**Three-level box conveyor for moulding presses**

**Who and why**
- Moulding shops that fill boxes straight from a press. Today someone must stand by to change them.
- The machine stores empty boxes, fills them to a count, stores the full ones and can sort boxes by level.

**Use**
- Box: straight-walled, 600 × 400 mm, up to 300 mm high, 25 kg full.
- Each level holds three boxes. Rated load is 100 kg on each upper level and 120 kg on the lowest.
- A box can be sent to any level, and back from the upper two.
- Full box out and empty box in place within 30 s.
- The press does not wait: up to 3 litres of parts arriving during a change must be held back.

**Must fit**
- Plant conveyors that bring boxes at 880 and 1,390 mm above the floor.
- The press's outfeed belt, 250 mm wide, dropping parts at 1,250 mm.
- 400 V three-phase, 16 A; air at 6 bar; a count pulse from the press.

**Limits**
- With doors shut: 3.7 m long, 2.0 m wide, 2.3 m high.
- 650 kg empty; two people can roll it aside for a tool change.
- Connected power 1 kW.
- Indoor hall up to 35 °C, with dust and some oil.

**Safety**
- EN 619, with guard distances to ISO 13857.
- After a stop or loss of supply, no load may sink and no parts may spill.

**Business**
- 40 machines a year.
- A middle-priced product: cost matters, but so does uptime.
- We are an ordinary special-machinery builder, with machining, sheet-metal, welding and assembly shops, outside finishers, moulders and foundries on call, and the usual component catalogues.

# The design

## What a box change demands

A full box weighs 25 × 9.81 = 245 N. The hardest moment for whatever carries it between levels is when it leaves, with its weight at the carrier's edge. Three boxes need 1,800 mm of lane. The lowest level can sit near 345 mm, so boxes rise 1,045 mm to the top one.

## Getting three levels into 3.7 by 2.0 m

| Choice | Alternative | Why it loses |
|---|---|---|
| Stacked lanes | Three lanes side by side | Each is 652 mm over its covers: 1,956 mm before the chute is added |
| Vertical lift | Inclined belt | At 20° the rise takes 1,045 / tan 20° = 2,870 mm; with a 2,025 mm lane, 4.9 m |
| Toothed-belt lift with motor | Air cylinder | It must also stop exactly at the middle level, and hold the load when the air is dumped |
| Powered belts on the upper levels | Gravity rollers throughout | Rollers cannot send a box back |
| Gravity rollers on the lowest level | A third powered belt | Full boxes only go outward; a drive adds cost and no function |

The tower is 1,350 × 900 × 1,900 mm. A leg frame at 1,275 mm from it carries the lanes' outer ends. Its far leg stands 755 mm from the lanes' middle, which widens the base on the cabinet's side.

Boxes are filled at the roller level. A full box then leaves without a lift move.

## A frame that carries lanes and still rolls

All main members are 50 × 50 × 3 mm tube. The leg frame's top rail is a good test. With 100 kg of boxes and half of a 70 kg lane at this end, each side rail brings 662 N. Over the 1,105 mm span this gives 191 Nm. The section through the 16 mm key hole and the 9 mm screw hole opposite has about 5,980 mm³, so stress is 32 MPa in S235.

Eight braked castors rated at 300 kg carry the machine. Machine and rated loads come to about 860 kg; if an uneven floor leaves four castors working, each takes 215 kg on average; the worst one's share has to be worked out.

## Belts that run both ways

Each lane has 90 mm drums, 2,025 mm apart, and a 520 mm belt sliding on aluminium sheet. At a friction of 0.3, 100 kg needs 294 N, or 13 Nm at the drum. The 180 W worm gear motor gives 36 Nm at 23.3 rpm, so the belt runs at 6.6 m/min.

A reversing belt wanders. A 6 mm guide on its inner face therefore runs in a 7 mm gap between the bed's halves, and the drums are grooved to clear it. Bars beside the return rollers and a tray under the tail drum close the nips to 4 mm.

The roller lane falls 1.5°, which pushes a full box with 245 × sin 1.5° = 6.4 N. At 112 mm pitch, a box wholly on the lane lies on at least five rollers.

## A platform held from one end

The lane side and chute side must stay open, so the platform hangs from two masts at the tower's end. The price is a moment. With the box's weight at the nose drum, 738 mm from the rails' seats, it is 181 Nm. If the relief from the lift belt's lever is left out, guide blocks 300 mm apart on two rails each take 302 N from the box. Two dowels a side, 116 mm apart, take 731 N each from the box's moment about them.

The moving parts are estimated at 28 kg, so the loaded lift weighs 520 N. The motor's 2.5 Nm through 25:1 at a 40.7 mm pitch radius gives about 1,400 N after losses, at 240 mm/s. Its 5 Nm brake holds 5 × 25 / 0.0407 = 3,070 N.

The platform belt needs 74 N × 25 mm = 1.8 Nm; its motor roller gives 3 Nm.

## Holding parts back, then hitting the box

The stainless chute is 300 mm wide and slopes 30°. A flap at its lip shuts upright during a change. Filled 150 mm deep, the space behind it holds about 3.9 litres. Open, the flap lies at the chute's slope and reaches 63 mm inside the wall of a centred box.

Part of the chute lies behind the box's back edge, so a deflector leads parts onto the flap. A 25 mm cylinder pulls 412 mm² × 0.6 MPa = 247 N. At the crank's shortest arm, 28.5 mm, that is 7 Nm; the flap's own weight needs about 1.6 Nm. A pilot-operated check valve keeps it shut when the air is dumped.

For the chute's screws alone, the bracket's uprights could end at 1,055 mm. But the upper screw of the cylinder's plate is at 1,060 mm and its slot nut reaches 1,070 mm, so all four uprights end at 1,075 mm.

## Making forty a year

No part needs its own mould or stamping tool. The sections of the lane and roller rails each need an extrusion die, unless a stock profile matches.

| Pieces | Material | Process and what it asks |
|---|---|---|
| Posts, legs, frame rails | S235 tube | Sawn, drilled, welded in a jig; each tube needs a vent |
| Head, tail and cover plates | S235 | Laser cut and tapped, so flat and thick enough for threads |
| Box guides, lane feet | S235 | Laser cut and folded; screws reached by open holes or sides |
| Rear panels, hatch | DC01, 1.2 mm | Laser cut; the inner panels' seams and the hatch grip folded; oversize holes suit the welded frame |
| Lane rails, masts, chute bracket | 6063-T6 profile | Sawn and drilled; slots take the fixings |
| Platform sides, carriage | 6061-T6 | Laser cut; dowel holes reamed, the sides' dowel slots milled |
| Drums | S235, journals S355 | Turned pieces, welded |
| Chute, flap | 304 | Laser cut, folded, TIG welded |
| Side guards | PC, 5 mm | Routed flat |

Motors, linear guides, bearings, rollers, belts, castors, cylinder and cabinet are bought.

## Leads, assembly and service

Cables leave the cabinet's floor for a tray behind the tower. An energy chain feeds the platform. About 110 W of cabinet heat goes out with 38 m³/h of filtered air, a rise of 110 / 12.7 = 9 K.

The frame is welded, coated and fitted with castors and inner panels. Then come the lift, platform, roller lane, middle and upper belt lanes, chute, cabinet and guards. Peel shims behind the masts take up the ladder's welding errors. The lane belts are tensioned by a key through each take-up cap, the platform's belt by two cams. The belts' splices open for replacement, and covers behind the belt motors give access.

## Verdict against the brief

The model that follows still lacks the changes asked for below, and each of them holds up its release.

| Target | Verdict |
|---|---|
| Box size and load | Met on nominal sizes: 310 mm under the rail above the middle belt; only 7 mm between a 300 mm box and the open flap, to be checked when the flap's stop is set |
| Three boxes a level; rated loads | Met in length and belt torque; 120 kg at mid-span bends each roller rail with 164 Nm, under 40 MPa even in its inner wall alone; whether boxes run freely down 1.5° is to be tested |
| Any level, and back from the upper two | Met: both belts reverse |
| Change in 30 s | To be tested: about 24 s from travel and speed, before ramps |
| Hold 3 litres | Met: 3.9 |
| Conveyor heights; press outfeed | Met: 880 and 1,390 mm; the chute's floor ends at 1,126 mm, 124 mm below the drop, and is 297 mm wide for the 250 mm belt |
| Size | Met: 3.32 × 1.79 × 2.05 m with castors swung out; the chute's hood may bring the width to 2.0 m |
| 650 kg | Estimated at 510 kg; to be weighed |
| Rolled by two people | To be tested: about 150 N at 3% rolling resistance |
| 1 kW | To be tested: the motors are rated at 370 + 2 × 180 + 35 = 765 W, before losses and controls. At usual efficiencies, 65% for the belt motors and 85% for the lift's, all at full load draw over 1 kW, so the controller must not run lift and lane belts together |
| 35 °C hall | To be tested, with the cabinet near 44 °C; so are filters, belts and PC guards in dust and oil |
| 400 V, 16 A; air; count pulse | Met for current and air: even if run together, the 400 V motors would take only 2 × 0.6 + 3 = 4.2 A at the lift's peak, and the flap's sum uses 6 bar. The pulse's voltage must be asked of the buyer |
| Nothing sinks or spills | To be tested: the brake holds the lift and the check valve a shut flap. In a long stop the press must heed the alarm contact, or chute or box will overfill |
| EN 619, ISO 13857 | Missed at the lane and chute mouths: lift and flap are nearer than 850 mm. The machine must bring its own fixed tunnels over the lanes and, within the 0.21 m of width left, a hood over the chute's mouth. The hood's opening is then still only 0.53 + 0.21 = 0.74 m out from the flap, so the flap must also shut too gently to hurt a hand, with its force measured. How tunnels and hood are held, and how a jammed box is freed from a tunnel, has to be worked out |
| Middle price | Not costed: prices for 40 a year, with both rail dies, are needed. Uptime isn't shown either; the wearing parts' lives must be worked out |

Some weak spots stay open. The 300 mm box has little headroom: if tolerances use up the flap's 7 mm, its clevis must be set to stop it higher. The roller lane's outer feet only bear on their rail, because a roller above keeps the key out; the rail must get rivet nuts, and the feet be screwed with that roller lifted out. The gravest: nothing catches the platform if the lift belt parts. The carriage must get a catch that works without the belt, tested with a full box. What trips it, what it grips and how far the loaded lift's 520 N may drop before it holds have to be worked out.

design.py (build123d, millimetres) builds the pieces and their assembly, and ends with product, the parts list, where each made piece names the folder of its shop programs. Its other words: bodies: what moves as one, the first standing still; joins: how the copies of a body hold; joints: a tree, each at 0 in the pose drawn; stops: copies that meet at the end of a range; loops: pins that close a linkage; couples: gears, screws, belts and cables; cables: drawn only; order: each copy with the way it comes from, and how far; show: about six seconds of the product at work; carries: the load of its use; yearly: how many are made in a year; spec: the ratings, loads, sizes and flows of such a product; drives: what moves each axis; tools: tool points with their payload. Part 1 of 5:

FILE: design.py
"""Three-level box conveyor: two belt lanes over a gravity roller lane, served by a lift with a filling chute."""

import math
from itertools import accumulate

from build123d import *


X, Y, Z = Vector(1, 0, 0), Vector(0, 1, 0), Vector(0, 0, 1)
SIDES = NEAR, FAR = -1, 1
PITCH = {3: 0.5, 4: 0.7, 5: 0.8, 6: 1, 8: 1.25, 10: 1.5, 12: 1.5, 22: 1.5}
TAP_DRILL = {3: 2.5, 4: 3.3, 5: 4.2, 6: 5, 8: 6.8, 10: 8.5}
CLEAR = {3: 3.4, 4: 4.5, 5: 5.5, 6: 6.6, 8: 9, 10: 11}
RIVET_NUT = {5: (7, 10), 6: (9, 12)}  # hole, length as set
WASHER_T, WASHER_M10_T = 1.6, 2  # ISO 7089 M8 and M10
SINK_D = 13.44  # for an ISO 10642 M6 head
PANEL_HOLE = 22.3  # IEC 60947-5-1 mounting hole
EDGE_BREAK = 0.3  # brushed onto the cut edges that a hand meets on pieces too large or thin to tumble

# Welded frame; x = 0 is the tower's lane face, y = 0 the middle of the lanes
TUBE, TUBE_WALL, TUBE_R, VENT_D, VENT_AT, ACCESS_D = 50, 3, 5, 4, 150, 16
HALF = TUBE / 2
TOWER_L, TOWER_W, TOWER_H, FRAME_Z = 1350, 900, 1900, 115
END_X, MID_X, ENTRY_X, POST_Y = HALF - TOWER_L, -600, -HALF, TOWER_W / 2 - HALF
IN_X, IN_Y, OUT_Y = END_X + HALF, POST_Y - HALF, POST_Y + HALF
BASE_Z, TOP_Z, CAP_T = FRAME_Z + HALF, TOWER_H - HALF, 3
POST_L, MID_POST_L, SIDE_L = TOWER_H - CAP_T - FRAME_Z, TOP_Z - BASE_Z - TUBE, TOWER_L - 2 * TUBE
LANE_Z = {"middle": 880, "upper": 1390}
RAIL_H = 150
SEAT_Z = LOW_SEAT_Z, HIGH_SEAT_Z = [z - RAIL_H - HALF for z in LANE_Z.values()]
HEAD_SEAT_X = -430
LEG_X, LEG_Y = SIDE_L + HALF, (-350, 755)
LEG_IN_Y, LEG_SPAN = LEG_Y[0] + HALF, LEG_Y[1] - LEG_Y[0] - TUBE
FOOT_X, RUNNER_CASTOR_X = (-250, 865, LEG_X), 935
LADDER_Y, LADDER_Z, LADDER_TIE_Z = 190, (BASE_Z, 395, 1405, TOP_Z), 885
LEG_CAP = (76, 50, 5)
PAD, PAD_T, CASTOR_HOLES = 104, 8, (80, 60)
CASTOR_PLATE_T, WHEEL_D, WHEEL_W, TRAIL = 4, 80, 30, 35
CASTOR_H = FRAME_Z - PAD_T
CASTORS = [(IN_X, -IN_Y, -90), (-TUBE, -IN_Y, 180), (RUNNER_CASTOR_X, LEG_Y[0], 0), (LEG_X, LEG_Y[0], 180),
           (IN_X, IN_Y, 180), (-TUBE, IN_Y, 180), (RUNNER_CASTOR_X, POST_Y, 0), (LEG_X, LEG_Y[1], -90)]  # x, y, swivel

# Aluminium slot profiles, 10 mm slot
SLOT_MOUTH, SLOT_LIP, SLOT_WIDE, SLOT_KNEE, SLOT_FLOOR, SLOT_DEPTH = 10.5, 4, 20, 8, 11, 13
PROFILE, PROFILE_R, PROFILE_WALL, WEB, PORT_D, PORT_TAP = 40, 2, 2.5, 14, 5, 24
NUT_W, NUT_T = 15, 6
SQUARE_NUT = (10, 5)  # DIN 557 M6

# Belt lane; z = 0 is the top of the belt
BELT_W, BELT_T, DRUM_D, DRUM_WALL, DRUM_L = 520, 3, 90, 3, 536
HEAD_X, TAIL_X, DRUM_Z = -405, 1620, -BELT_T - DRUM_D / 2
RAIL_X, RAIL_W, RAIL_IN = (-330, 1490), 40, 280
RAIL_L, RAIL_MID, RAIL_Y, RAIL_OUT = RAIL_X[1] - RAIL_X[0], sum(RAIL_X) / 2, RAIL_IN + RAIL_W / 2, RAIL_IN + RAIL_W
ROLLER_D, ROLLER_L, ROLLER_AXLE = 40, 550, 10
GROOVE_Z = (-40, -2 * BELT_T - DRUM_D - ROLLER_D / 2)
BEARER, BEARER_X = (12, 45), [RAIL_MID + 380 * k for k in range(-2, 3)]
RETURN_X = [RAIL_MID + 300 * s for s in SIDES]
BED_T, BED_SCREW_Y = 3, 271.5
V_GUIDE, V_GROOVE, BED_SLOT, BEARER_NOTCH = (6, 4), (12, 5), 7, (10, 3)  # K6 guide inside each belt: the bed steers it, the drums clear it
RING_W, RING_SPIGOT, RING_BORE, TUBE_SEAT = 24, 10, 74, (85, 17)
RETURN_Z, NIP_BAR, NIP_GAP = -2 * BELT_T - DRUM_D, (12, 25), 4  # EN 619 allows 5 at a nip
NIP_X = [x + s * ((ROLLER_D + NIP_BAR[0]) / 2 + NIP_GAP) for x in RETURN_X for s in SIDES]
TAIL_GUARD_X, TAIL_GUARD_T, TAIL_GUARD_TOP, TAIL_GUARD_SCREWS = (1475, 1612), 2, -72, [(x, -83) for x in (1512, 1542)]
PLATE_T, HEAD_T, COVER_T, PLATE_LAP = 8, 10, 6, 100
COVER_OUT = RAIL_OUT + COVER_T
THROUGH_BOLTS = [(25, GROOVE_Z[0]), (40, GROOVE_Z[1])]  # from the rail's end, height
GROOVE_BOLTS = [(85, GROOVE_Z[0])]
HUB_FLANGE, HUB_L, HUB_BORE = 8, 24, 30
JOURNAL_D, JOURNAL_COLLAR, JOURNAL_SEAT, JOURNAL_TAP = 25, (34, 13), 37, 14
UCF, UCF_HOLES, UCF_T, UCF_RING = 95, 70, 14, (2, 36)  # UCF205 flange bearing
AXLE_D, BEARING_D, BEARING_W, SPACER_D = 20, 47, 14, 27  # bearing 6204
SPACER_L = RAIL_IN - DRUM_L / 2 - 0.5  # end float for the welded drum
NOSE_R, TAKE_UP_D, TAKE_UP_T, TAKE_UP_FLAT, TAKE_UP = 52, 110, 39.6, 50, (-10, 20)
TAKE_UP_EDGE, TAKE_UP_TAPS = 3, (35, 18)
TAKE_UP_CLAMP, TAKE_UP_SEAT, THRUST_T, JACK_L, JACK_AT = (-35, 27), (15, 10), 6, 120, 26
TIE_X, TIE_W, TIE_Z, SLEW = -480, 50, 610, 2
STRIP, STRIP_X, STRIP_SCREWS = (25, 6), (-450, 1580), (270, 860, 1450)
SENSOR_RAIL_X, SENSOR_RAIL_SCREWS = (1310, 1580), (1350, 1450)
HOUSING_WALL, HOUSING_END, HOUSING_GROOVE, HOUSING_PLUGS = 7, 14, (11, 3), [(v, 28) for v in (-30, 0, 30)]
HOUSING_FRONT, HOUSING_EDGE, HOUSING_R = 6, 3, 8
INNER_HOUSING, INNER_AT, INNER_GROOVES, INNER_BUTTON = (200, 122, 58), (-302, -69), (42, -42), (-345, -62)
OUTER_HOUSING, OUTER_AT, OUTER_GROOVES, OUTER_BUTTON = (140, 86, 39), (1548, -73), (26,), (1540, -74)
STOP_WIRE_Z, WIRE_Z, WIRE_SLOT, WIRE_HOLE = -67, -20, (-342, 18), 12
CONDUIT_D, CONDUIT_BORE = 20, 16
WORM_Y, WORM_BORE, WORM_HUB, WORM_W, WORM_CENTRES, WORM_PCD = 388, 18, 78, 71, 40, 75  # size 40 worm gear
WORM_KEY, WORM_KEY_AT = (6, 6, 50), 31  # ISO 773 key
ARM_T, ARM_L, ARM_EYE, ARM_BUSH = 10, 84, 30, (8, 20, 14)  # bush: bore, outside, length
WORM_BOX_X = -250
WORM_BOLTS = [(s * WORM_PCD / math.sqrt(8), t * WORM_PCD / math.sqrt(8)) for s in SIDES for t in SIDES]
EYE_X, EYE_FOOT, EYE_Z, EYE_HOLES, BRACKET_T = -330, 18, 38, 25.4, 3
EYE, EYE_BACK, BARREL_EYE, BARREL_EYE_Y = (16, 24, 42), 8, (-24, 16), (-18, 38)
EYE_WIRE_X = EYE_X - EYE[0] / 2
GUIDE_X, GUIDE_H, GUIDE_T, GUIDE_SCREWS, GUIDE_EYE_X = (-410, -170), 55, 3, (-315, -195), -285
GUIDE_W, GUIDE_EDGE, GUIDE_LAND = 36, 220, 40  # its tapered edge brings a 400 wide box to within 20 of the middle

# Roller lane; its origin is the top of the rails at the tower end
GRAVITY_AT, FALL = (-450, 0, 350), 1.5
GRAVITY_L, GRAVITY_W, GRAVITY_H, GRAVITY_GROOVES = 2375, 25, 120, (-24, -96)
ROLLER_X = [40 + 112 * k for k in range(21)]
GRAVITY_TIES, GRAVITY_TIE = (96, 632, 1160), 16
PORT_Y = RAIL_IN + 6
STOP_T, STOP_W, STOP_Z, END_TIE_Z = 6, 620, (-78, 45), (-128, -80)
FOOT_W, FOOT_T, FOOT_H, FOOT_REACH, FOOT_SCREWS = 40, 3, 98, 60, (22, 46)

# Lift; heights of the carriage count from the top of the platform's belt
DECK_Z, LOWEST, OVERTRAVEL = 380, 345, 10
LIFT_RANGE = [LOWEST - OVERTRAVEL - DECK_Z, LANE_Z["upper"] + OVERTRAVEL - DECK_Z]
SHIM_T, MAST_TIE_H, MAST_TIE_Z = 2, 20, (620, 1180)
MAST_X, MAST_Y, MAST_Z = IN_X + SHIM_T + PROFILE / 2, 100, (90, 1895)
MAST_FACE, MAST_IN = MAST_X + PROFILE / 2, MAST_Y - PROFILE
MAST_BOLT_Y, TRACK_Y = MAST_Y - PROFILE / 2, MAST_Y + PROFILE / 2
TRACK, TRACK_L, TRACK_SEAT = (22, 23), 1480, 13  # size 25 profile rail
TRACK_SCREWS = [20 + 60 * k for k in range(25)]
BLOCK, BLOCK_HOLES, BLOCK_Z = (40, 48, 84), 35, (-180, 120)
CARRIAGE_X, CARRIAGE_T, BRIDGE_Z, CARRIAGE_SCREWS = MAST_FACE + BLOCK[0], 12, (-110, 80), (-35, -70, -105)
DOWEL, DOWEL_Z, DOWEL_FIT, DOWEL_DEPTH = (6, 20), (-12, -128), 0.02, 17  # ISO 2338
DOWEL_FLOAT = 1  # the lower dowel's travel in its slot, along the line of the two
PULLEY_X, PULLEY_Z, PULLEY_TEETH, PULLEY_D = CARRIAGE_X + CARRIAGE_T, (135, 1620), 32, 80.12
TOOTH_PITCH, TOOTH, LIFT_BELT = 8, (5, 3.4), (30, 2.2)  # HTD 8M
LIFT_KEY, LIFT_SHAFT_Y, LIFT_KEY_Y = (8, 7, 36), (-110, 98), (-85, 0)  # ISO 773 key
PULLEY_W, MOTOR_HOLES, MOTOR_PILOT, LIFT_PLUGS = 44, 70, 60, (-90, -120)
LIFT_PLUG_Z, SWITCH_T = 59, 16
HEAD_SCREWS, IDLER_SCREWS = (-160, -55, 55), (-25, 25, 95, 130)
PAN_T, PAN_REACH, PAN_TOP, PAN_SLOT, PAN_SCREWS = 2, 48, 30, 16, [(-20, 18 * s) for s in SIDES]  # round the idler
ANCHOR, ANCHOR_Z, ANCHOR_BOLTS, ANCHOR_TAP, CLAMP_HOLES, CLAMP_T = (60, 72), (-66, 36), 40, 21, (46, 48), 5
TENSION_X, TENSION_L, NUT_M8_T = 22, 210, 6.8
BUFFER, BUFFER_BLOCK, BUFFER_BOLTS = (20, 15), (60, 25, 40), 20
BUFFER_X = CARRIAGE_X + CARRIAGE_T / 2
BUFFER_Z = [DECK_Z + end + edge + s * (BUFFER[1] + BUFFER_BLOCK[2] / 2) for end, edge, s in zip(LIFT_RANGE, BRIDGE_Z, SIDES)]
FLAG_Y, FLAG_Z, FLAG_H, FLAG_SCREWS = 159, -30, 30, (18, 36)
LIMIT_OUT, LEVEL_IN = 26, 10  # at each end, limit and level switch stand a switch's width apart
SWITCH_Z = [z + FLAG_Z for z in (LOWEST - LIMIT_OUT, LOWEST + LEVEL_IN, LANE_Z["middle"], LANE_Z["upper"] - LEVEL_IN, LANE_Z["upper"] + LIMIT_OUT)]
JUNCTION, JUNCTION_AT = (60, 90, 110), (MAST_FACE, MAST_BOLT_Y, 1770)
CHAIN_X, CHAIN_D, CHAIN_Z, CHAIN_END_Z = -1248, 26, 840, -30  # energy chain: its fixed end is at mid stroke
CHAIN_RISE, CHAIN_SCREWS = 16, [(10 * s, 12) for s in SIDES]  # on its end brackets
CHAIN_ARM_Y, CHAIN_ARM_Z, CHAIN_ARM_SCREWS = 273, -24, (222, 248)

# Platform, for a straight-walled box of up to 600 x 400 (ISO 3394) and 300 high
NOSE_X, MOTOR_ROLLER_X, MOTOR_ROLLER_D = -520, -1120, 50
MOTOR_ROLLER_Z = -BELT_T - MOTOR_ROLLER_D / 2
DECK_SIDE_T, DECK_NOSE_R, DECK_BAND, DECK_EAR = 6, 50, (-105, -32), (-1098, -140, 34)
DECK_OUT = RAIL_IN + DECK_SIDE_T
DECK_BED_X, DECK_BEARER_X = (-1094, -574), (-959, -709)
DECK_LEG, DECK_LEG_SCREWS = (25, 10), (-55, -90)
DECK_LEG_END = 120 - LOWEST + OVERTRAVEL  # behind the base rail the legs stop 120 above the floor (ISO 13854)
REAR_LEG, FRONT_LEG = (-1175, -40), (-560, 25)  # x, top
NOSE_CAM_R, NOSE_CAM_T, NOSE_THROW = NOSE_X - FRONT_LEG[0] - DECK_LEG[0] / 2, 4, 5
STUB_FLATS = 10
BACK_STOP, BACK_STOP_AT = (12, 25), (-1136, 18.5)
DECK_EYE_X, DECK_EYE_Z, DECK_EYE_LUG = (-1115, -482), 14, 24  # beams for box in place and gap clear
DECK_BOX, DECK_BOX_AT, DECK_BOX_SCREWS = (110, 22, 40), (-1035, -75), (-1078, -992)
REFLECTOR_AT = (-975, -70)

# Chute and its bracket
CHUTE_X, CHUTE_W, CHUTE_L, CHUTE_H, CHUTE_T, CHUTE_SLOPE = -1065, 300, 650, 190, 1.5, 30
CHUTE_FALL = math.tan(math.radians(CHUTE_SLOPE))
DEFLECTOR, DEFLECTOR_H, DEFLECTOR_HOLE = ((-1211, -678), (-1077, -386)), 213, 14  # its ends in plan
CHUTE_TIE, CHUTE_TIE_AT = (12, 25), 200  # the places of tie, cover and tabs count up the slope from the lip
COVER_SPAN, COVER_TAB, COVER_TAB_AT, COVER_SCREW_X = (186, 530), (30, 28), (320, 510), 133
COVER_SCREWS = [(s * COVER_SCREW_X, -up) for up in COVER_TAB_AT for s in SIDES]
BEAM_Y, BEAM_Z, BAR_Z = -IN_Y - PROFILE / 2, 690, 1342
BEAM_LUG, BEAM_LUG_LAP, BEAM_LUG_HOLE = (90, 80, 8), 40, 70
BEAM_BOLTS = [BEAM_Z + s * PROFILE / 2 for s in SIDES]
BAY_L = MID_X - HALF - IN_X  # beam and bar are sawn to suit the bay as welded
BRACKET_X = [CHUTE_X + s * (CHUTE_W + PROFILE) / 2 for s in SIDES]
UPRIGHT_Y, UPRIGHT_TOP, CHUTE_SCREW_Z = (-735, -640), 1075, 1040
ARM_Y = (UPRIGHT_Y[0] + PROFILE / 2, BEAM_Y - PROFILE / 2)
FLAP_AT = Vector(CHUTE_X, BEAM_Y + PROFILE, 793)
CHUTE_LIP = FLAP_AT + Vector(0, -4, 8)
FLAP_SWING, FLAP_X, FLAP_L, FLAP_T, FLAP_SHAFT_D = 90 + CHUTE_SLOPE, (-1098, -909), 280, 2, 12
CHEEK_H, CHEEK_FROM = 40, (14, 36)
PIVOT_T, PIVOT_LEAD, BUSH = 25, 0.5, (14, 20, 20)  # bush: outside, length, flange
FLAP_COLLAR, FLAP_FLOAT = (FLAP_SHAFT_D, 22, 12), 1.2  # DIN 705, beyond the bush's flange
CRANK_R, CRANK_T, CRANK_NECK, CRANK_SHUT, PIN_D, CROSS_PIN = 57, 10, 14, 115, 10, (4, 26)
CRANK_RELIEF_D, CRANK_RELIEF_AT = 40, (34, 18)  # for the root of the clevis when the flap is open
CLEVIS_REACH, CLEVIS_THROAT, ROD_NUT = 40, 20, (17, 5)  # ISO 8140 clevis M10 x 1.25, from its pin, and its DIN 439 lock nut
CYLINDER_EYE, SHOULDER, CYLINDER_PLATE_T, CYLINDER_SCREWS = 16, (8, 20), 12, (-26, -50)  # rear eye of an ISO 6432 cylinder
CYLINDER_AT = Vector(BRACKET_X[0] - (PROFILE + SHOULDER[1]) / 2 - CYLINDER_PLATE_T, UPRIGHT_Y[1], 1010)
CRANK_PIN = Vector(CYLINDER_AT.X, FLAP_AT.Y, FLAP_AT.Z) + Y.rotate(Axis.X, CRANK_SHUT) * CRANK_R
CYLINDER_L, CYLINDER_WAY = (CRANK_PIN - CYLINDER_AT).length, (CRANK_PIN - CYLINDER_AT).normalized()
FLAP_STROKE = (CRANK_PIN + (Y.rotate(Axis.X, CRANK_SHUT - FLAP_SWING) - Y.rotate(Axis.X, CRANK_SHUT)) * CRANK_R - CYLINDER_AT).length - CYLINDER_L
CYLINDER_STROKE, FRONT_CAP_Z, PISTON_L = 100, 163, 18
PISTON_Z = FRONT_CAP_Z - PISTON_L - FLAP_STROKE  # the clevis is set and locked so that the cushioned front cap stops the open flap
CYLINDER_PORTS, REED_Z, VALVE_T, VALVE_H = (26, 176), (55, 150), 19, 64
CHECK_SEAT, CHECK_VALVE, G_EIGHTH = 16, (16, 28), (9.7, 0.907, 6)  # G1/8: diameter, pitch, length
VALVE_AT = (-1130, -IN_Y, BEAM_Z)

# Panels and guards
SHEET_T, ROOF_T, ROOF_INSET, GUARD_T = 1.2, 2, 12, 5
SHEET_HOLE = 7  # for M5: 1 all round, to suit the welded frame
ROOF_SCREWS = (-1220, -675, -130)
PANEL_Z, PANEL_FLANGE = (BASE_Z - 12, TOP_Z + 12), 20
LIFT_PANEL_X, MID_PANEL_X, DRIVE_PANEL_X = (IN_X + 6, -848), (-846, -508), (MID_X - 15, -TUBE - 2)
LIFT_PANEL_SCREWS, MID_PANEL_SCREWS, DRIVE_PANEL_SCREWS = (-1180, -880), (-815, -540), (-510, -90)
TRAY_X, TRAY_W, TRAY_T, TRAY_Z, TRAY_SCREWS = (-1340, -70), 150, 1.5, 640, (-530, -100)
HATCH, HATCH_AT, HATCH_LAP, LATCH_X = (200, 210), (-990, 1715), 20, -68
LATCH_L, CAM_T, CAM_REACH, HATCH_GRIP = 14, 3, 42, 15
HINGE_AT, HINGE_H, HINGE_SEAT = (121, 7), 124, 6
LEAF_SCREWS, WING_SCREWS = [(130, 54 * s) for s in SIDES], [(88, 14 * s) for s in SIDES]
CLIP_Z = (505, 1065, 1290, 1580)
MID_SCREW_Z, REGULATOR_Z, REGULATOR_HOLES = (980, 1030), 480, 40
REGULATOR_AT = Vector(MID_X, OUT_Y + SHEET_T, REGULATOR_Z)
DRIVE_PANEL_HOLES = [(x, z) for x in DRIVE_PANEL_SCREWS for z in (BASE_Z, TOP_Z)] + [(x, HIGH_SEAT_Z) for x in TRAY_SCREWS] + [(MID_X, MID_SCREW_Z[1])]
TRIM, TRIM_Z, TRIM_Y, TRIM_SCREW_Y = (30, 3), (1060, 1895), -396, -378
TAB, TAB_T, TAB_Y, TAB_HOLE, TAB_INSET, GUARD_GAP = (36, 30), 6, -440, 22, 30, 5
SUNK_TAB_Y, STOP_HOLE = -411, 46  # the guards at the inner stop buttons stand back, so that the heads are proud of them
LIFT_BAY, LANE_BAY = (IN_X, MID_X - HALF), (MID_X + HALF, -TUBE)
GUARDS = {"Upper guard": (*LANE_BAY, HIGH_SEAT_Z + HALF, TOP_Z - HALF),  # openings: x0, x1, z0, z1
          "Lower guard": (*LANE_BAY, BASE_Z + HALF, LOW_SEAT_Z - HALF),
          "Middle guard": (*LANE_BAY, LOW_SEAT_Z + HALF, HIGH_SEAT_Z - HALF),
          "Chute guard": (*LIFT_BAY, BEAM_Z + PROFILE, BAR_Z - PROFILE / 2),
          "Lift guard": (*LIFT_BAY, BAR_Z + PROFILE / 2, TOP_Z - HALF),
          "Platform guard": (*LIFT_BAY, BASE_Z + HALF, BEAM_Z - PROFILE)}
GUARD_Y = {name: SUNK_TAB_Y if name in ("Upper guard", "Middle guard") else TAB_Y for name in GUARDS}
CHUTE_NOTCH, TUBE_NOTCH = ((IN_X, CHUTE_X + CHUTE_W / 2 + 6), (826, 1066)), ((-1124, -1055), (630, BEAM_Z))
CRANK_GUARD, CRANK_GUARD_SCREWS, ROD_SLOT = ((-1342, -1219), (800, 1090)), (830, 1060), (12, 906)
SERVICE, SERVICE_LAP = ((-465, -125), (-150, 8)), (27, 8)  # opening behind each belt motor
SERVICE_SCREWS = [(x + 15 * s, z) for s, x in zip(SIDES, SERVICE[0]) for z in (-130, -15)]
END_GUARD_Y, END_GUARD_SCREW_Y, GUARD_R, GUARD_HOLE = 394, 350, 6, 10

# Cabinet; places inside count from the middle of its back's lower edge
CABINET, CABINET_WALL, DOOR_T = (600, 190, 600), 1.5, 20
CABINET_AT = Vector(CABINET[0] / 2 - TUBE, OUT_Y, 935)
CABINET_POST_SCREWS, PLINTH_SCREWS, PLINTH_SCREW_Y = (110, 490), (-200, 200), 26
CABINET_POST_X, EARTH_Z, DOOR_EARTH, LUG_L = ENTRY_X - CABINET_AT.X, 200, Vector(200, 196, 200), 20
PLINTH_T, PLINTH_DEPTH, PLINTH_H = 3, 120, CABINET_AT.Z - LOW_SEAT_Z + HALF
BACKPLATE, BACKPLATE_T, BACKPLATE_Y, BACKPLATE_HOLES = (520, 520), 2.5, 15, (480, 490)
DIN_X, DIN_Z, DIN_SCREWS = (-240, 160), (110, 290, 470), (-200, 120)  # IEC 60715 rail 35 x 7.5
DIN_FACE = BACKPLATE_Y + BACKPLATE_T
BOARD, BOARD_T, BOARD_HOLES, BOARD_AT, STANDOFF_D, STANDOFF_L = (70, 90), 1.6, (60, 80), (210, 290), 4.2, 12
BOARD_TERMINAL_X, HARNESS_X, HARNESS_Z, WALL_CLAMPS = 27, 260, (260, 385), ((130, 85), (150, 540))
PRESS_SOCKET_AT = (BOARD_AT[0] + BOARD_TERMINAL_X, 80)
LAMP_AT, LAMP_POLE, LAMP_D, LAMP_TIER = (45, 140), 360, 54, 60
ENTRY_AT, ENTRY_PITCH, ENTRY_HOLES = (-40, 66), 18, 17
DOOR_HOLES = {"screen": (20, 450), "switch": (-150, 130), "stop": (120, 130), "reset": (40, 130), "latch": (-249, 300)}
FILTER_AT = {"Filter fan": (-47, 90), "Outlet filter": (160, 510)}  # air comes in under the drives and leaves at the resistor
FILTER_HOLE, FILTER_FRAME, LOUVRE_PITCH, FAN_DEPTH, FAN_D = 92, (117, 12), 10, 50, 80
AIR_IN, AIR_OUT = (list(CABINET_AT + Vector(x, CABINET[1] + DOOR_T + FILTER_FRAME[1] - 2, z + LOUVRE_PITCH / 2)) for x, z in FILTER_AT.values())
GROMMET, DRIVE_GROMMET_X, LIFT_GROMMET_X, LIFT_GROMMET_Z = (96, 24), -312, -1150, 770
TRAY_WIRE_Y, TRAY_WIRE_Z, TRAY_PITCH = OUT_Y + 20, TRAY_Z + 8, 7.5
BARREL_L, LAMP_BASE, MAINS_AT, PLUG_D = 32, LAMP_POLE + 30, (-230, 130), 66
MAINS_PLUG_AT = Vector(-600, 770, PLUG_D / 2)
BACKPLATE_BOLTS = [(s * BACKPLATE_HOLES[0] / 2, (CABINET[2] + t * BACKPLATE_HOLES[1]) / 2) for s in SIDES for t in SIDES]
ENTRY_X_ALL = [ENTRY_AT[0] + ENTRY_PITCH * (k - (ENTRY_HOLES - 1) / 2) for k in range(ENTRY_HOLES)]
ENTRY_SCREWS = [ENTRY_AT[0] + s * (ENTRY_PITCH * ENTRY_HOLES / 2 + 14) for s in SIDES]
DEVICES = {  # width, height and depth on the rail; grams; what is bought
    "Earth terminals": ((40, 60, 62), 150, "row of earth terminals 4 mm2, bonded to the DIN rail"),
    "Belt inverter": ((72, 143, 125), 800, "frequency inverter 400 V 0.37 kW with safe torque off"),
    "Lift servo drive": ((60, 150, 130), 1100, "servo drive 400 V 0.75 kW, 6 A peak, with brake output and safe torque off"),
    "Braking resistor": ((40, 140, 60), 350, "braking resistor 200 ohm 60 W with thermal switch"),
    "Roller driver": ((25, 100, 90), 120, "driver card for a 24 V powered roller, 5 A peak"),
    "IO module": ((100, 90, 70), 300, "PLC module 24 V, 24 inputs, 16 short-proof outputs and a fused sensor supply"),
    "Circuit breaker": ((53, 85, 70), 330, "circuit breaker 400 V 3-pole C6 A"),
    "Contactor": ((45, 78, 90), 350, "safety contactor 400 V 9 A, coil 24 V"),
    "Safety relay": ((22.5, 100, 110), 200, "two-channel safety relay 24 V with manual reset"),
    "Power supply": ((60, 125, 110), 800, "power supply 400 V to 24 V 10 A 240 W")}
DEVICE_ROWS = (["Earth terminals"], ["Belt inverter"] * 2 + ["Lift servo drive", "Safety relay", "Roller driver", "IO module"],
               ["Circuit breaker"] * 2 + ["Contactor"] * 2 + ["Power supply", "Braking resistor"])
DEVICE_GAPS, RESISTOR_GAP = (1, 7, 1), 25  # the braking resistor runs hot and stands off from its neighbour


# ---------------------------------------------------------------- features and sections

def facing(point, way):
    """A place at point whose z axis lies along way."""
    return Plane(point, x_dir=Y if abs(way.X) > 0.9 else X, z_dir=way).location


def corners(a, b):
    return [(s * a / 2, t * b / 2) for s in SIDES for t in SIDES]


def boss(points, way, d, length, mode=Mode.ADD):
    """Round bosses that start at points and run along way."""
    with Locations(*[facing(p, way) for p in points]):
        Cylinder(d / 2, length, align=(Align.CENTER, Align.CENTER, Align.MIN), mode=mode)


def drill(points, way, d, depth):
    boss(points, way, d, depth, Mode.SUBTRACT)


def blind(points, way, d, depth):
    """Blind holes with the drill's point."""
    drill(points, way, d, depth)
    with Locations(*[facing(Vector(p) + way * depth, way) for p in points]):
        Cone(d / 2, 0, d / 2 / math.tan(math.radians(59)), align=(Align.CENTER, Align.CENTER, Align.MIN), mode=Mode.SUBTRACT)


def tap(points, way, m, depth):
    """Blind tapped holes: the thread, and three pitches of core hole."""
    drill(points, way, m, depth)
    blind(points, way, TAP_DRILL[m], depth + math.ceil(3 * PITCH[m]))


def block(x, y, z, mode=Mode.ADD):
    """A block between the limits x, y and z."""
    with Locations((min(x), min(y), min(z))):
        Box(abs(x[1] - x[0]), abs(y[1] - y[0]), abs(z[1] - z[0]), align=Align.MIN, mode=mode)


def about(size, middle=0):
    return middle - size / 2, middle + size / 2


def field(u, v, radius=0, mode=Mode.ADD):
    """In a sketch: a rectangle between the limits u and v."""
    with Locations((sum(u) / 2, sum(v) / 2)):
        if radius:
            RectangleRounded(abs(u[1] - u[0]), abs(v[1] - v[0]), radius, mode=mode)
        else:
            Rectangle(abs(u[1] - u[0]), abs(v[1] - v[0]), mode=mode)


def outline(*points, mode=Mode.ADD):
    """In a sketch: a polygon through the points, counter-clockwise."""
    Polygon(*points, align=None, mode=mode)


def discs(points, d, mode=Mode.ADD):
    with Locations(*points):
        Circle(d / 2, mode=mode)


def holes(points, d):
    discs(points, d, Mode.SUBTRACT)


def slot(a, b, width, mode=Mode.SUBTRACT):
    with Locations(((a[0] + b[0]) / 2, (a[1] + b[1]) / 2)):
        SlotCenterToCenter(math.dist(a, b), width, math.degrees(math.atan2(b[1] - a[1], b[0] - a[0])), mode=mode)


def t_slots(*places):
    """In a sketch: slots whose mouths lie at (u, v) and open toward the angle given."""
    half = [(0, SLOT_MOUTH), (SLOT_LIP, SLOT_MOUTH), (SLOT_LIP, SLOT_WIDE), (SLOT_KNEE, SLOT_WIDE), (SLOT_DEPTH, SLOT_FLOOR)]
    with Locations(*[Location((u, v, 0), angle) for u, v, angle in places]):
        outline(*[(-deep, wide / 2) for deep, wide in half], *[(-deep, -wide / 2) for deep, wide in half[::-1]], mode=Mode.SUBTRACT)


def folded(plane, points, t):
    """Section of sheet t thick along a middle line, bent at an inner radius of t."""
    with BuildSketch(plane) as section:
        with BuildLine():
            FilletPolyline(*points, radius=1.5 * t)
        trace(line_width=t)
    return section.sketch


def cut_edges(sheet, t):
    """The rim and the openings of a flat or folded sheet t thick, on both of its sides; round holes are left out."""
    sides = sheet.faces().filter_by(lambda face: 2 * face.area / face.outer_wire().length > t)
    edges = [edge for side in sides for edge in side.edges() if not edge.is_closed]
    return [edge for edge in edges if edges.count(edge) == 1]


def outline_edges(piece, axis):
    """The outline at both ends of a plate or profile that is extruded along the axis."""
    ends = piece.faces().sort_by(axis)
    return ends[0].outer_wire().edges() + ends[-1].outer_wire().edges()


def turned(*points):
    """Half section (diameter, z) of a piece that is revolved about z."""
    with BuildSketch(Plane.XZ) as section:
        outline(*[(d / 2, z) for d, z in points])
    return section.sketch


def tube_section(plane):
    with BuildSketch(plane) as section:
        RectangleRounded(TUBE, TUBE, TUBE_R)
        RectangleRounded(TUBE - 2 * TUBE_WALL, TUBE - 2 * TUBE_WALL, TUBE_R - TUBE_WALL, mode=Mode.SUBTRACT)
    return section.sketch


def tube(plane, length):
    """A length of frame tube from the plane on, with the vent that welding needs."""
    extrude(tube_section(plane), amount=length)
    way = X if plane.z_dir == Z else Z
    drill([plane.origin + plane.z_dir * VENT_AT - way * HALF], way, VENT_D, TUBE_WALL)


def bolt_ways(points, way):
    """Holes for screws that bear inside a tube's wall at points, and for their heads in the wall across."""
    drill(points, way, CLEAR[8], TUBE_WALL)  # M6 has 1.5 all round, to take up the welding's scatter
    drill([Vector(p) + way * TUBE for p in points], -way, ACCESS_D, TUBE_WALL)


def profile_section(plane, cells=1, turn=0):
    """Slot profile 40 x 40, or 40 x 80 with two cells along v."""
    middles = [PROFILE * (k - (cells - 1) / 2) for k in range(cells)]
    with BuildSketch() as section:
        RectangleRounded(PROFILE, PROFILE * cells, PROFILE_R)
        t_slots(*[(s * PROFILE / 2, v, 90 - 90 * s) for s in SIDES for v in middles], *[(0, s * PROFILE * cells / 2, 90 * s) for s in SIDES])
        holes([(0, v) for v in middles], PORT_D)
        with Locations(*corners(PROFILE - 10, PROFILE * cells - 10)):
            Rectangle(5, 5, mode=Mode.SUBTRACT)
        if cells == 2:
            quarter = [(17.5, 7.5), (10.5, 7.5), (5, 12.5)]
            half = quarter + [(-u, v) for u, v in quarter[::-1]]
            outline(*half, *[(-u, -v) for u, v in half], mode=Mode.SUBTRACT)
    return plane * Rot(0, 0, turn) * section.sketch


def rail_section(width, height, grooves, port, edge_slots):
    """Conveyor side profile; y = 0 is its inner face, z = 0 its top. Behind each groove is a web with a screw port."""
    wall, housing = PROFILE_WALL, SLOT_WIDE + 2 * PROFILE_WALL
    with BuildSketch(Plane.YZ) as section:
        field((0, width), (-height, 0), PROFILE_R)
        field((wall, width - wall), (wall - height, -wall), mode=Mode.SUBTRACT)
        for z in grooves:
            field((wall, width - wall), about(WEB, z))
            field((width - SLOT_DEPTH, width - wall), about(housing, z))
        t_slots(*[(width, z, 0) for z in grooves])
        holes([(port, z) for z in grooves], PORT_D)
        if edge_slots:
            for z in grooves:
                field((wall, port - 6), about(WEB - 2 * wall, z), mode=Mode.SUBTRACT)
            for z, s in ((0, 1), (-height, -1)):
                field(about(housing, width / 2), (z - s * wall, z - s * (SLOT_DEPTH + wall)))
                t_slots((width / 2, z, 90 * s))
    return section.sketch


def lane_rail_section():
    return rail_section(RAIL_W, RAIL_H, GROOVE_Z, RAIL_W / 2, True)


def roller_rail_section():
    return rail_section(GRAVITY_W, GRAVITY_H, GRAVITY_GROOVES, PORT_Y - RAIL_IN, False)


def belt_section(a, d_a, b, d_b, t):
    """An endless belt round two wheels at a and b, in the plane xz."""
    lean = math.atan2(b[1] - a[1], b[0] - a[0])
    spread = math.acos((d_a - d_b) / 2 / math.dist(a, b))
    with BuildSketch(Plane.XZ) as section:
        for more, mode in ((t, Mode.ADD), (0, Mode.SUBTRACT)):
            on_a, on_b = ([(c[0] + (d / 2 + more) * math.cos(lean + k), c[1] + (d / 2 + more) * math.sin(lean + k)) for k in (spread, back, -spread)]
                          for c, d, back in ((a, d_a, math.pi), (b, d_b, 0)))
            with BuildLine():
                ThreePointArc(*on_a)
                Line(on_a[2], on_b[2])
                ThreePointArc(*on_b[::-1])
                Line(on_b[0], on_a[0])
            make_face(mode=mode)
    return section.sketch


def key_section(key, shaft_d, z):
    """The floor of a keyway that looks along +x, in a shaft along z."""
    with BuildSketch(Plane.YZ.offset(key_floor(key, shaft_d))) as section:
        with Locations((0, z)):
            SlotOverall(key[2], key[0], 90)
    return section.sketch


def key_floor(key, shaft_d):
    return shaft_d / 2 - (key[1] + 1) / 2


def head_bolts(bolts):
    return [(RAIL_X[0] + x - HEAD_X, z) for x, z in bolts]


def tail_bolts(bolts):
    return [(RAIL_X[1] - x - TAIL_X, z) for x, z in bolts]


ACROSS = Plane.ZX.offset(-IN_Y)
GRAVITY = Pos(*GRAVITY_AT) * Rot(0, FALL, 0)
FOOT_BOLTS = [(x - GRAVITY_AT[0] - GRAVITY_GROOVES[1] * math.sin(math.radians(FALL))) / math.cos(math.radians(FALL)) for x in FOOT_X]
FOOT_SCREW_Y = [s * (RAIL_IN - y) for s in SIDES for y in FOOT_SCREWS]
FULL_EYE_Y = -190  # it looks up through a gap between rollers, a box's length from the lane's entry
FULL_EYE = facing((GRAVITY_TIES[1] + GRAVITY_TIE / 2, FULL_EYE_Y, GRAVITY_GROOVES[1]), X)
CHUTE = Pos(CHUTE_LIP) * Rot(-CHUTE_SLOPE, 0, 0)
RIVET_NUTS = {  # walls too thin to tap: thread, the side it is set from, and its places in the piece
    "Chute post": [(6, -Y, [(0, -HALF, z - FRAME_Z) for z in CRANK_GUARD_SCREWS])],
    "Rear post": [(5, -Y, [(0, -HALF, z - FRAME_Z) for z in CLIP_Z]), (5, Y, [(0, HALF, LOW_SEAT_Z - FRAME_Z)])],
    "Cabinet post": [(6, Y, [(0, HALF, CABINET_AT.Z + z - FRAME_Z) for z in (*CABINET_POST_SCREWS, EARTH_Z)])],
    "Far mid post": [(5, -Y, [(0, -HALF, MID_SCREW_Z[0] - BASE_Z - HALF)]),
                     (5, Y, [(0, HALF, z - BASE_Z - HALF) for z in (MID_SCREW_Z[1], *about(REGULATOR_HOLES, REGULATOR_Z))])],
    "Near top rail": [(5, Z, [(x - IN_X, 0, HALF) for x in ROOF_SCREWS])],
    "Panel rail": [(5, Z, [(x - IN_X, 0, HALF) for x in ROOF_SCREWS]), (5, Y, [(x - IN_X, HALF, 0) for x in DRIVE_PANEL_SCREWS]),
                   (5, -Y, [(x - IN_X, -HALF, 0) for x in LIFT_PANEL_SCREWS + MID_PANEL_SCREWS])],
    "Cabinet rail": [(6, Y, [(CABINET_AT.X + x, HALF, 0) for x in PLINTH_SCREWS])],
    "Tray rail": [(5, Y, [(x - MID_X - HALF, HALF, 0) for x in TRAY_SCREWS])],
    "Mast rail": [(6, -X, [(-HALF, s * END_GUARD_SCREW_Y, 0) for s in SIDES]), (5, X, [(HALF, TRIM_SCREW_Y, 0)])],
    "Roller seat": [(6, Z, [(0, y, HALF) for y in FOOT_SCREW_Y])],
    "Base tie": [(6, Z, [(0, y - LEG_IN_Y, HALF) for y in FOOT_SCREW_Y])],
    "Box guide": [(6, Z, [(GUIDE_EYE_X + EYE_FOOT - GUIDE_X[0], 0, GUIDE_H)])],
    "Lift panel": [(5, Y, [(HATCH_AT[0] + u, 0, HATCH_AT[1] + v) for u, v in LEAF_SCREWS]), (5, -Y, [(CHAIN_X + u, -SHEET_T, CHAIN_Z + v) for u, v in CHAIN_SCREWS])],
    "Hatch": [(5, Y, [(u, SHEET_T, v) for u, v in WING_SCREWS])],
    "Chain arm": [(5, Y, [(CHAIN_X - CARRIAGE_X + u, CHAIN_ARM_Y, CHAIN_END_Z + v) for u, v in CHAIN_SCREWS])],
    "Tail guard": [(5, Y * s, [(x, s * (RAIL_IN - PLATE_T), z) for x, z in TAIL_GUARD_SCREWS]) for s in SIDES],
    "Chute": [(6, Z, [(*p, CHUTE_H) for p in COVER_SCREWS])],
    "Drive panel": [(5, Y, [(x, SHEET_T, z + v) for z in LANE_Z.values() for x, v in SERVICE_SCREWS])],
    "Plinth": [(6, Z, [(x, PLINTH_SCREW_Y, 0) for x in PLINTH_SCREWS])],
    "Backplate": [(5, Y, [(x, BACKPLATE_T, z) for x in DIN_SCREWS for z in DIN_Z])]}


def nut_holes(piece, wall=TUBE_WALL):
    for m, out, points in RIVET_NUTS[piece]:
        drill(points, -out, RIVET_NUT[m][0], wall)


def screw_relief(points):
    """Room in a tube's underside for the tips of the castor screws."""
    drill([(x, y, -HALF) for x, y in points], Z, CLEAR[8], TUBE_WALL)


# ---------------------------------------------------------------- frame

def make_chute_post():
    with BuildPart() as post:
        tube(Plane.XY, POST_L)
        bolt_ways([(HALF, BEAM_Y + POST_Y, z - FRAME_Z) for z in BEAM_BOLTS] + [(HALF, 0, BAR_Z - FRAME_Z)], -X)
        nut_holes("Chute post")
    return post.part


def make_entry_post():
    with BuildPart() as post:
        tube(Plane.XY, POST_L)
    return post.part


def make_rear_post():
    with BuildPart() as post:
        tube(Plane.XY, POST_L)
        nut_holes("Rear post")
    return post.part


def make_cabinet_post():
    with BuildPart() as post:
        tube(Plane.XY, POST_L)
        nut_holes("Cabinet post")
    return post.part


def make_near_mid_post():
    with BuildPart() as post:
        tube(Plane.XY, MID_POST_L)
        bolt_ways([(-HALF, 0, BAR_Z - BASE_Z - HALF)], X)
    return post.part


def make_far_mid_post():
    with BuildPart() as post:
        tube(Plane.XY, MID_POST_L)
        nut_holes("Far mid post")
    return post.part


def make_side_rail():
    with BuildPart() as rail:
        tube(Plane.YZ, SIDE_L)
        screw_relief([(x, HALF - CASTOR_HOLES[1] / 2) for x in about(SIDE_L - CASTOR_HOLES[0], SIDE_L / 2)])
    return rail.part


def make_near_top_rail():
    with BuildPart() as rail:
        tube(Plane.YZ, SIDE_L)
        nut_holes("Near top rail")
    return rail.part


def make_panel_rail():
    with BuildPart() as rail:
        tube(Plane.YZ, SIDE_L)
        nut_holes("Panel rail")
        screw_relief([(x, CASTOR_HOLES[1] / 2 - HALF) for x in about(SIDE_L - CASTOR_HOLES[0], SIDE_L / 2)])
    return rail.part


def make_cabinet_rail():
    with BuildPart() as rail:
        tube(Plane.YZ, SIDE_L)
        nut_holes("Cabinet rail")
    return rail.part


def make_short_rail():
    with BuildPart() as rail:
        tube(Plane.YZ, ENTRY_X - MID_X - TUBE)
    return rail.part


def make_tray_rail():
    with BuildPart() as rail:
        tube(Plane.YZ, ENTRY_X - MID_X - TUBE)
        nut_holes("Tray rail")
    return rail.part


def make_cross_rail():
    with BuildPart() as rail:
        tube(ACROSS, 2 * IN_Y)
        screw_relief([(CASTOR_HOLES[0] / 2 - HALF, y) for y in about(2 * IN_Y - CASTOR_HOLES[1])])
    return rail.part


def make_mast_rail():
    with BuildPart() as rail:
        tube(ACROSS, 2 * IN_Y)
        bolt_ways([(HALF, s * MAST_BOLT_Y, 0) for s in SIDES], -X)
        nut_holes("Mast rail")
        screw_relief([(HALF - CASTOR_HOLES[0] / 2, y) for y in about(2 * IN_Y - CASTOR_HOLES[1])])
    return rail.part


def make_lane_seat():
    with BuildPart() as rail:
        tube(ACROSS, 2 * IN_Y)
        bolt_ways([(0, s * RAIL_Y, HALF) for s in SIDES], -Z)
    return rail.part


def make_roller_seat():
    with BuildPart() as rail:
        tube(ACROSS, 2 * IN_Y)
        nut_holes("Roller seat")
    return rail.part


def make_ladder_stile():
    with BuildPart() as stile:
        tube(Plane.XY, LADDER_Z[2] - LADDER_Z[1] - TUBE)
    return stile.part


def make_ladder_foot():
    with BuildPart() as stile:
        tube(Plane.XY, LADDER_Z[1] - LADDER_Z[0] - TUBE)
    return stile.part


def make_ladder_tie():
    with BuildPart() as tie:
        tube(Plane.ZX, 2 * LADDER_Y - TUBE)
    return tie.part


def make_leg():
    with BuildPart() as leg:
        tube(Plane.XY, HIGH_SEAT_Z - HALF - FRAME_Z)
    return leg.part


def make_leg_top_rail():
    with BuildPart() as rail:
        tube(Plane.ZX.offset(-TUBE), LEG_SPAN + 2 * TUBE)
        bolt_ways([(0, s * RAIL_Y - LEG_IN_Y, HALF) for s in SIDES], -Z)
    return rail.part


def make_leg_mid_rail():
    with BuildPart() as rail:
        tube(Plane.ZX, LEG_SPAN)
        bolt_ways([(0, s * RAIL_Y - LEG_IN_Y, HALF) for s in SIDES], -Z)
    return rail.part


def make_leg_base_rail():
    with BuildPart() as rail:
        tube(Plane.ZX, LEG_SPAN)
    return rail.part


def make_base_tie():
    with BuildPart() as rail:
        tube(Plane.ZX, IN_Y - LEG_IN_Y)
        nut_holes("Base tie")
    return rail.part


def make_leg_cap():
    with BuildPart() as cap:
        with BuildSketch() as face:
            Rectangle(*LEG_CAP[:2])
            fillet(face.vertices().group_by(Axis.Y)[0], 12)
        extrude(amount=LEG_CAP[2] / 2, both=True)
    return cap.part


def make_castor_pad():
    with BuildPart() as pad:
        with BuildSketch():
            RectangleRounded(PAD, PAD, 5)
            holes(corners(*CASTOR_HOLES), 8)
        extrude(amount=PAD_T)
    return pad.part


def make_guard_tab():
    with BuildPart() as tab:
        with BuildSketch(Plane.XZ) as face:
            field((0, TAB[0]), about(TAB[1]))
            fillet(face.vertices().group_by(Axis.X)[-1], 12)
            holes([(TAB_HOLE, 0)], 6)
        extrude(amount=-TAB_T)
    return tab.part


def make_beam_lug():  # keeps the chute's beam from twisting
    with BuildPart() as lug:
        with BuildSketch(Plane.XZ):
            field((0, BEAM_LUG[0]), about(BEAM_LUG[1]), 5)
            holes([(BEAM_LUG_HOLE, z) for z in about(PROFILE)], CLEAR[8])
        extrude(amount=-BEAM_LUG[2])
    return lug.part


# ---------------------------------------------------------------- belt lanes

def make_lane_rail():
    with BuildPart() as rail:
        extrude(lane_rail_section(), amount=RAIL_L / 2, both=True)
        bolts = [(s * (RAIL_L / 2 - x), 0, z) for s in SIDES for x, z in THROUGH_BOLTS + GROOVE_BOLTS]
        drill(bolts + [(x - RAIL_MID, 0, GROOVE_Z[0]) for x in BEARER_X], Y, CLEAR[6], RAIL_W - SLOT_DEPTH)
        drill([(x - RAIL_MID, 0, GROOVE_Z[1]) for x in NIP_X], Y, CLEAR[6], RAIL_W - SLOT_DEPTH)
        drill([(x - RAIL_MID, 0, GROOVE_Z[1]) for x in RETURN_X], Y, ROLLER_AXLE + 0.2, RAIL_W - SLOT_DEPTH)
        for s in SIDES:
            drill([(s * RAIL_L / 2, RAIL_W / 2, GROOVE_Z[1])], X * -s, 6, PORT_TAP)
    return rail.part


def make_bed_bearer():
    top = -BELT_T - BED_T
    with BuildPart() as bearer:
        block(about(BEARER[0]), about(2 * RAIL_IN), (top - BEARER[1], top))
        block(about(BEARER[0]), about(BEARER_NOTCH[0]), (top - BEARER_NOTCH[1], top), Mode.SUBTRACT)
        for s in SIDES:
            tap([(0, s * RAIL_IN, GROOVE_Z[0])], Y * -s, 6, 16)
        tap([(0, s * BED_SCREW_Y, top) for s in SIDES], -Z, 5, 12)
    return bearer.part


def make_slider_bed():  # one of two halves, between which the belt's guide runs
    with BuildPart() as bed:
        with BuildSketch():
            field((HEAD_X + 50, TAIL_X - 55), (BED_SLOT / 2, DRUM_L / 2), 10)
            field((RAIL_X[0] + PLATE_LAP + 5, RAIL_X[1] - PLATE_LAP - 5), (BED_SLOT / 2, RAIL_IN - 0.5), 5)
            holes([(x, BED_SCREW_Y) for x in BEARER_X], CLEAR[5])
        extrude(amount=BED_T / 2, both=True)
    return bed.part


def make_nip_bar():  # fills the nip on one side of a return roller
    with BuildPart() as bar:
        block(about(NIP_BAR[0]), about(2 * RAIL_IN), (RETURN_Z - NIP_GAP - NIP_BAR[1], RETURN_Z - NIP_GAP))
        for s in SIDES:
            tap([(0, s * RAIL_IN, GROOVE_Z[1])], Y * -s, 6, 16)
    return bar.part

def make_tail_guard(deburred=True):  # closes the tail drum's nip from below
    t = TAIL_GUARD_T
    edge, floor = RAIL_IN - PLATE_T - t / 2, RETURN_Z - NIP_GAP - t / 2
    with BuildPart() as tray:
        section = folded(Plane.YZ.offset(TAIL_GUARD_X[0]), [(-edge, TAIL_GUARD_TOP), (-edge, floor), (edge, floor), (edge, TAIL_GUARD_TOP)], t)
        extrude(section, TAIL_GUARD_X[1] - TAIL_GUARD_X[0], X)
        nut_holes("Tail guard", t)
        if deburred:
            chamfer(cut_edges(tray, t), EDGE_BREAK)
    return tray.part


def make_conduit():  # carries the near side's leads through the belt's loop
    with BuildPart() as conduit:
        Cylinder(CONDUIT_D / 2, 2 * (RAIL_IN - HEAD_T))
        Cylinder(CONDUIT_BORE / 2, 2 * RAIL_IN, mode=Mode.SUBTRACT)
    return conduit.part


def make_head_plate():
    with BuildPart() as plate:
        with BuildSketch(Plane.XZ):
            field((-50, RAIL_X[0] + PLATE_LAP - HEAD_X), (-RAIL_H, 0), 5)
            holes([(0, DRUM_Z)], JOURNAL_COLLAR[0] + 6)
            holes([(u, DRUM_Z + v) for u, v in corners(UCF_HOLES, UCF_HOLES)], 10)
            holes(head_bolts(THROUGH_BOLTS + GROOVE_BOLTS), 6)
            holes([(WIRE_SLOT[0] - HEAD_X, WIRE_Z)], CONDUIT_BORE + 0.4)
        extrude(amount=HEAD_T / 2, both=True)
    return plate.part


def make_head_cover():
    with BuildPart() as plate:
        with BuildSketch(Plane.XZ) as face:
            field((TIE_X - TIE_W / 2 - HEAD_X, INNER_AT[0] + INNER_HOUSING[0] / 2 + 2 - HEAD_X), (2 - RAIL_H, 0))
            fillet(face.vertices().group_by(Axis.X)[0], 30)
            holes([(0, DRUM_Z)], JOURNAL_D + 5)
            holes(head_bolts(THROUGH_BOLTS) + [(TIE_X - HEAD_X, -RAIL_H / 2)], CLEAR[6])
            holes([(0, DRUM_Z - ARM_L)], 8)
            holes([(INNER_AT[0] + u - HEAD_X, INNER_AT[1] + v) for u, v in housing_screws(INNER_HOUSING, INNER_GROOVES)], 5)
            slot((WIRE_SLOT[0] - HEAD_X, WIRE_Z), (WIRE_SLOT[0] - HEAD_X, STOP_WIRE_Z), WIRE_SLOT[1])
        extrude(amount=COVER_T / 2, both=True)
    return plate.part


def make_tail_plate(deburred=True):
    start, end = RAIL_X[1] - PLATE_LAP - TAIL_X, RAIL_X[1] - TAIL_X
    with BuildPart() as plate:
        with BuildSketch(Plane.XZ):
            outline((start, -RAIL_H), (end - 20, -RAIL_H), (end + 10, -115), (0, DRUM_Z - NOSE_R), (0, 0), (start, 0))
            discs([(0, DRUM_Z)], 2 * NOSE_R)
            slot((TAKE_UP[0], DRUM_Z), (TAKE_UP[1], DRUM_Z), SPACER_D + 0.6)
            holes(tail_bolts(THROUGH_BOLTS + GROOVE_BOLTS), 6)
            holes([(x - TAIL_X, z) for x, z in TAIL_GUARD_SCREWS], CLEAR[5])
        extrude(amount=PLATE_T / 2, both=True)
        if deburred:
            chamfer(outline_edges(plate, Axis.Y), EDGE_BREAK)
    return plate.part


def make_tail_cover():
    start, end = RAIL_X[1] - 65 - TAIL_X, RAIL_X[1] - TAIL_X
    with BuildPart() as plate:
        with BuildSketch(Plane.XZ) as face:
            outline((start, -RAIL_H), (end - 20, -RAIL_H), (end + 10, -122), (0, -122), (0, -6), (start, -6))
            fillet(face.vertices(), 5)
            holes(tail_bolts(THROUGH_BOLTS), CLEAR[6])
            slot(*[(TAKE_UP_CLAMP[0] + u, DRUM_Z + TAKE_UP_CLAMP[1]) for u in TAKE_UP], CLEAR[8])
            holes([(OUTER_AT[0] + u - TAIL_X, OUTER_AT[1] + v) for u, v in housing_screws(OUTER_HOUSING, OUTER_GROOVES)], 5)
            holes([(OUTER_BUTTON[0] - TAIL_X, STOP_WIRE_Z)], WIRE_HOLE)
        extrude(amount=COVER_T / 2, both=True)
    return plate.part


def make_thrust_plate():
    with BuildPart() as plate:
        with BuildSketch(Plane.YZ):
            field(about(RAIL_W - 0.6), (GROOVE_Z[1] - 12, -20), 2)
            holes([(0, GROOVE_Z[1])], CLEAR[6])
            holes([(0, STOP_WIRE_Z)], WIRE_HOLE)
        extrude(amount=THRUST_T)
    return plate.part


HALF_DRUM_L = (DRUM_L - RING_W) / 2 - HUB_FLANGE


def make_drum_tube():  # one of a drum's two halves, faced and bored at both ends
    with BuildPart() as shell:
        Cylinder(DRUM_D / 2, HALF_DRUM_L)
        Cylinder(DRUM_D / 2 - DRUM_WALL, HALF_DRUM_L, mode=Mode.SUBTRACT)
        for s in SIDES:
            drill([(0, 0, s * HALF_DRUM_L / 2)], Z * -s, *TUBE_SEAT)
    return shell.part


HUB_SPIGOT = TUBE_SEAT[0] - 0.1
RING_END = RING_W / 2 + RING_SPIGOT
RING_OUTSIDE = [(HUB_SPIGOT - 2, RING_END), (HUB_SPIGOT, RING_END - 1), (HUB_SPIGOT, RING_W / 2), (DRUM_D, RING_W / 2)]
HUB_OUTSIDE = [(DRUM_D - 2, 0), (DRUM_D, -1), (DRUM_D, -HUB_FLANGE), (HUB_SPIGOT, -HUB_FLANGE), (HUB_SPIGOT, 1 - HUB_L), (HUB_SPIGOT - 2, -HUB_L)]
DRIVE_HUB_INSIDE = [(HUB_BORE + 2, 0), (HUB_BORE, -1), (HUB_BORE, -HUB_L)]
BEARING_SEAT = BEARING_D - 0.02  # N7, for a turning outer ring
TAIL_HUB_INSIDE = [(BEARING_SEAT + 2, 0), (BEARING_SEAT, -1), (BEARING_SEAT, -BEARING_W), (BEARING_D - 6, -BEARING_W), (BEARING_D - 6, -HUB_L)]


def make_guide_ring():  # joins a drum's halves and clears the belt's guide
    half = [(RING_BORE, RING_END), *RING_OUTSIDE, (DRUM_D, V_GROOVE[0] / 2), (DRUM_D - 2 * V_GROOVE[1], V_GROOVE[0] / 2)]
    with BuildPart() as ring:
        revolve(turned(*[(d, -z) for d, z in half], *half[::-1]), Axis.Z)
    return ring.part


def make_drive_hub():
    with BuildPart() as hub:
        revolve(turned(*DRIVE_HUB_INSIDE, *HUB_OUTSIDE[::-1]), Axis.Z)
    return hub.part


def make_tail_hub():
    with BuildPart() as hub:
        revolve(turned(*TAIL_HUB_INSIDE, *HUB_OUTSIDE[::-1]), Axis.Z)
    return hub.part


SEAT_END = JOURNAL_COLLAR[1] + JOURNAL_SEAT
WORM_FROM, WORM_TO = about(WORM_HUB, WORM_Y - DRUM_L / 2)
JOURNAL_PLUG = [(HUB_BORE - 2, -HUB_L), (HUB_BORE - 0.05, 1 - HUB_L), (HUB_BORE - 0.05, 0), (JOURNAL_COLLAR[0], 0)]
IDLE_END = [JOURNAL_COLLAR, (JOURNAL_D, JOURNAL_COLLAR[1]), (JOURNAL_D, SEAT_END - 1), (JOURNAL_D - 2, SEAT_END)]
DRIVE_END = [JOURNAL_COLLAR, (JOURNAL_D, JOURNAL_COLLAR[1]), (JOURNAL_D, WORM_FROM - 1), (JOURNAL_D - 2, WORM_FROM),
             (WORM_BORE - 0.03, WORM_FROM), (WORM_BORE - 0.03, WORM_TO - 2), (WORM_BORE - 2, WORM_TO - 1)]


def make_idle_journal():
    with BuildPart() as journal:
        revolve(turned((0, -HUB_L), *JOURNAL_PLUG, *IDLE_END, (0, SEAT_END)), Axis.Z)
    return journal.part


def make_drive_journal():
    with BuildPart() as journal:
        revolve(turned((0, -HUB_L), *JOURNAL_PLUG, *DRIVE_END, (0, WORM_TO - 1)), Axis.Z)
        extrude(key_section(WORM_KEY, WORM_BORE, WORM_FROM + WORM_KEY_AT), amount=WORM_KEY[1], mode=Mode.SUBTRACT)
        tap([(0, 0, WORM_TO - 1)], -Z, 6, JOURNAL_TAP)
    return journal.part


def make_tail_axle():  # ground shaft, h6 as sold; the bearings' corner radii lead it in
    with BuildPart() as axle:
        Cylinder(AXLE_D / 2, 2 * RAIL_IN)
        for s in SIDES:
            tap([(0, 0, s * RAIL_IN)], Z * -s, 8, 18)
    return axle.part


def make_drum_spacer():
    with BuildPart() as spacer:
        boss([(0, 0, 0)], Z, SPACER_D, SPACER_L)
        drill([(0, 0, 0)], Z, AXLE_D + 0.25, SPACER_L)
        chamfer(spacer.edges().filter_by(GeomType.CIRCLE).group_by(Axis.Z)[-1], 0.5)
    return spacer.part


def make_take_up_cap():  # its jack screw is turned by a key through the nose
    with BuildPart() as cap:
        boss([(0, 0, 0)], Z, TAKE_UP_D, TAKE_UP_T)
        chamfer(cap.edges().filter_by(GeomType.CIRCLE), TAKE_UP_EDGE)
        drill([(0, 0, 0)], Z, CLEAR[8], TAKE_UP_T)
        drill([(0, 0, TAKE_UP_SEAT[1])], Z, TAKE_UP_SEAT[0], TAKE_UP_T)
        block((-TAKE_UP_D, -TAKE_UP_FLAT), about(TAKE_UP_D), (0, TAKE_UP_T), Mode.SUBTRACT)
        tap([(-TAKE_UP_FLAT, 0, JACK_AT)], X, 10, TAKE_UP_TAPS[0])
        drill([(TAKE_UP_TAPS[0] - TAKE_UP_FLAT, 0, JACK_AT)], X, CLEAR[10], TAKE_UP_D)
        tap([(TAKE_UP_CLAMP[0], s * TAKE_UP_CLAMP[1], TAKE_UP_T) for s in SIDES], -Z, 8, TAKE_UP_TAPS[1])
    return cap.part


def make_torque_arm():
    with BuildPart() as arm:
        with BuildSketch(Plane.XZ):
            Circle(50)
            slot((0, 0), (0, -ARM_L), ARM_EYE, Mode.ADD)
            holes([(0, 0)], 42)
            with PolarLocations(WORM_PCD / 2, 4, 45):
                Circle(CLEAR[6] / 2, mode=Mode.SUBTRACT)
            holes([(0, -ARM_L)], ARM_BUSH[1])
        extrude(amount=ARM_T)
    return arm.part


ARM_SPACER = (28, WORM_Y - (WORM_W + ARM_T + ARM_BUSH[2]) / 2 - COVER_OUT)
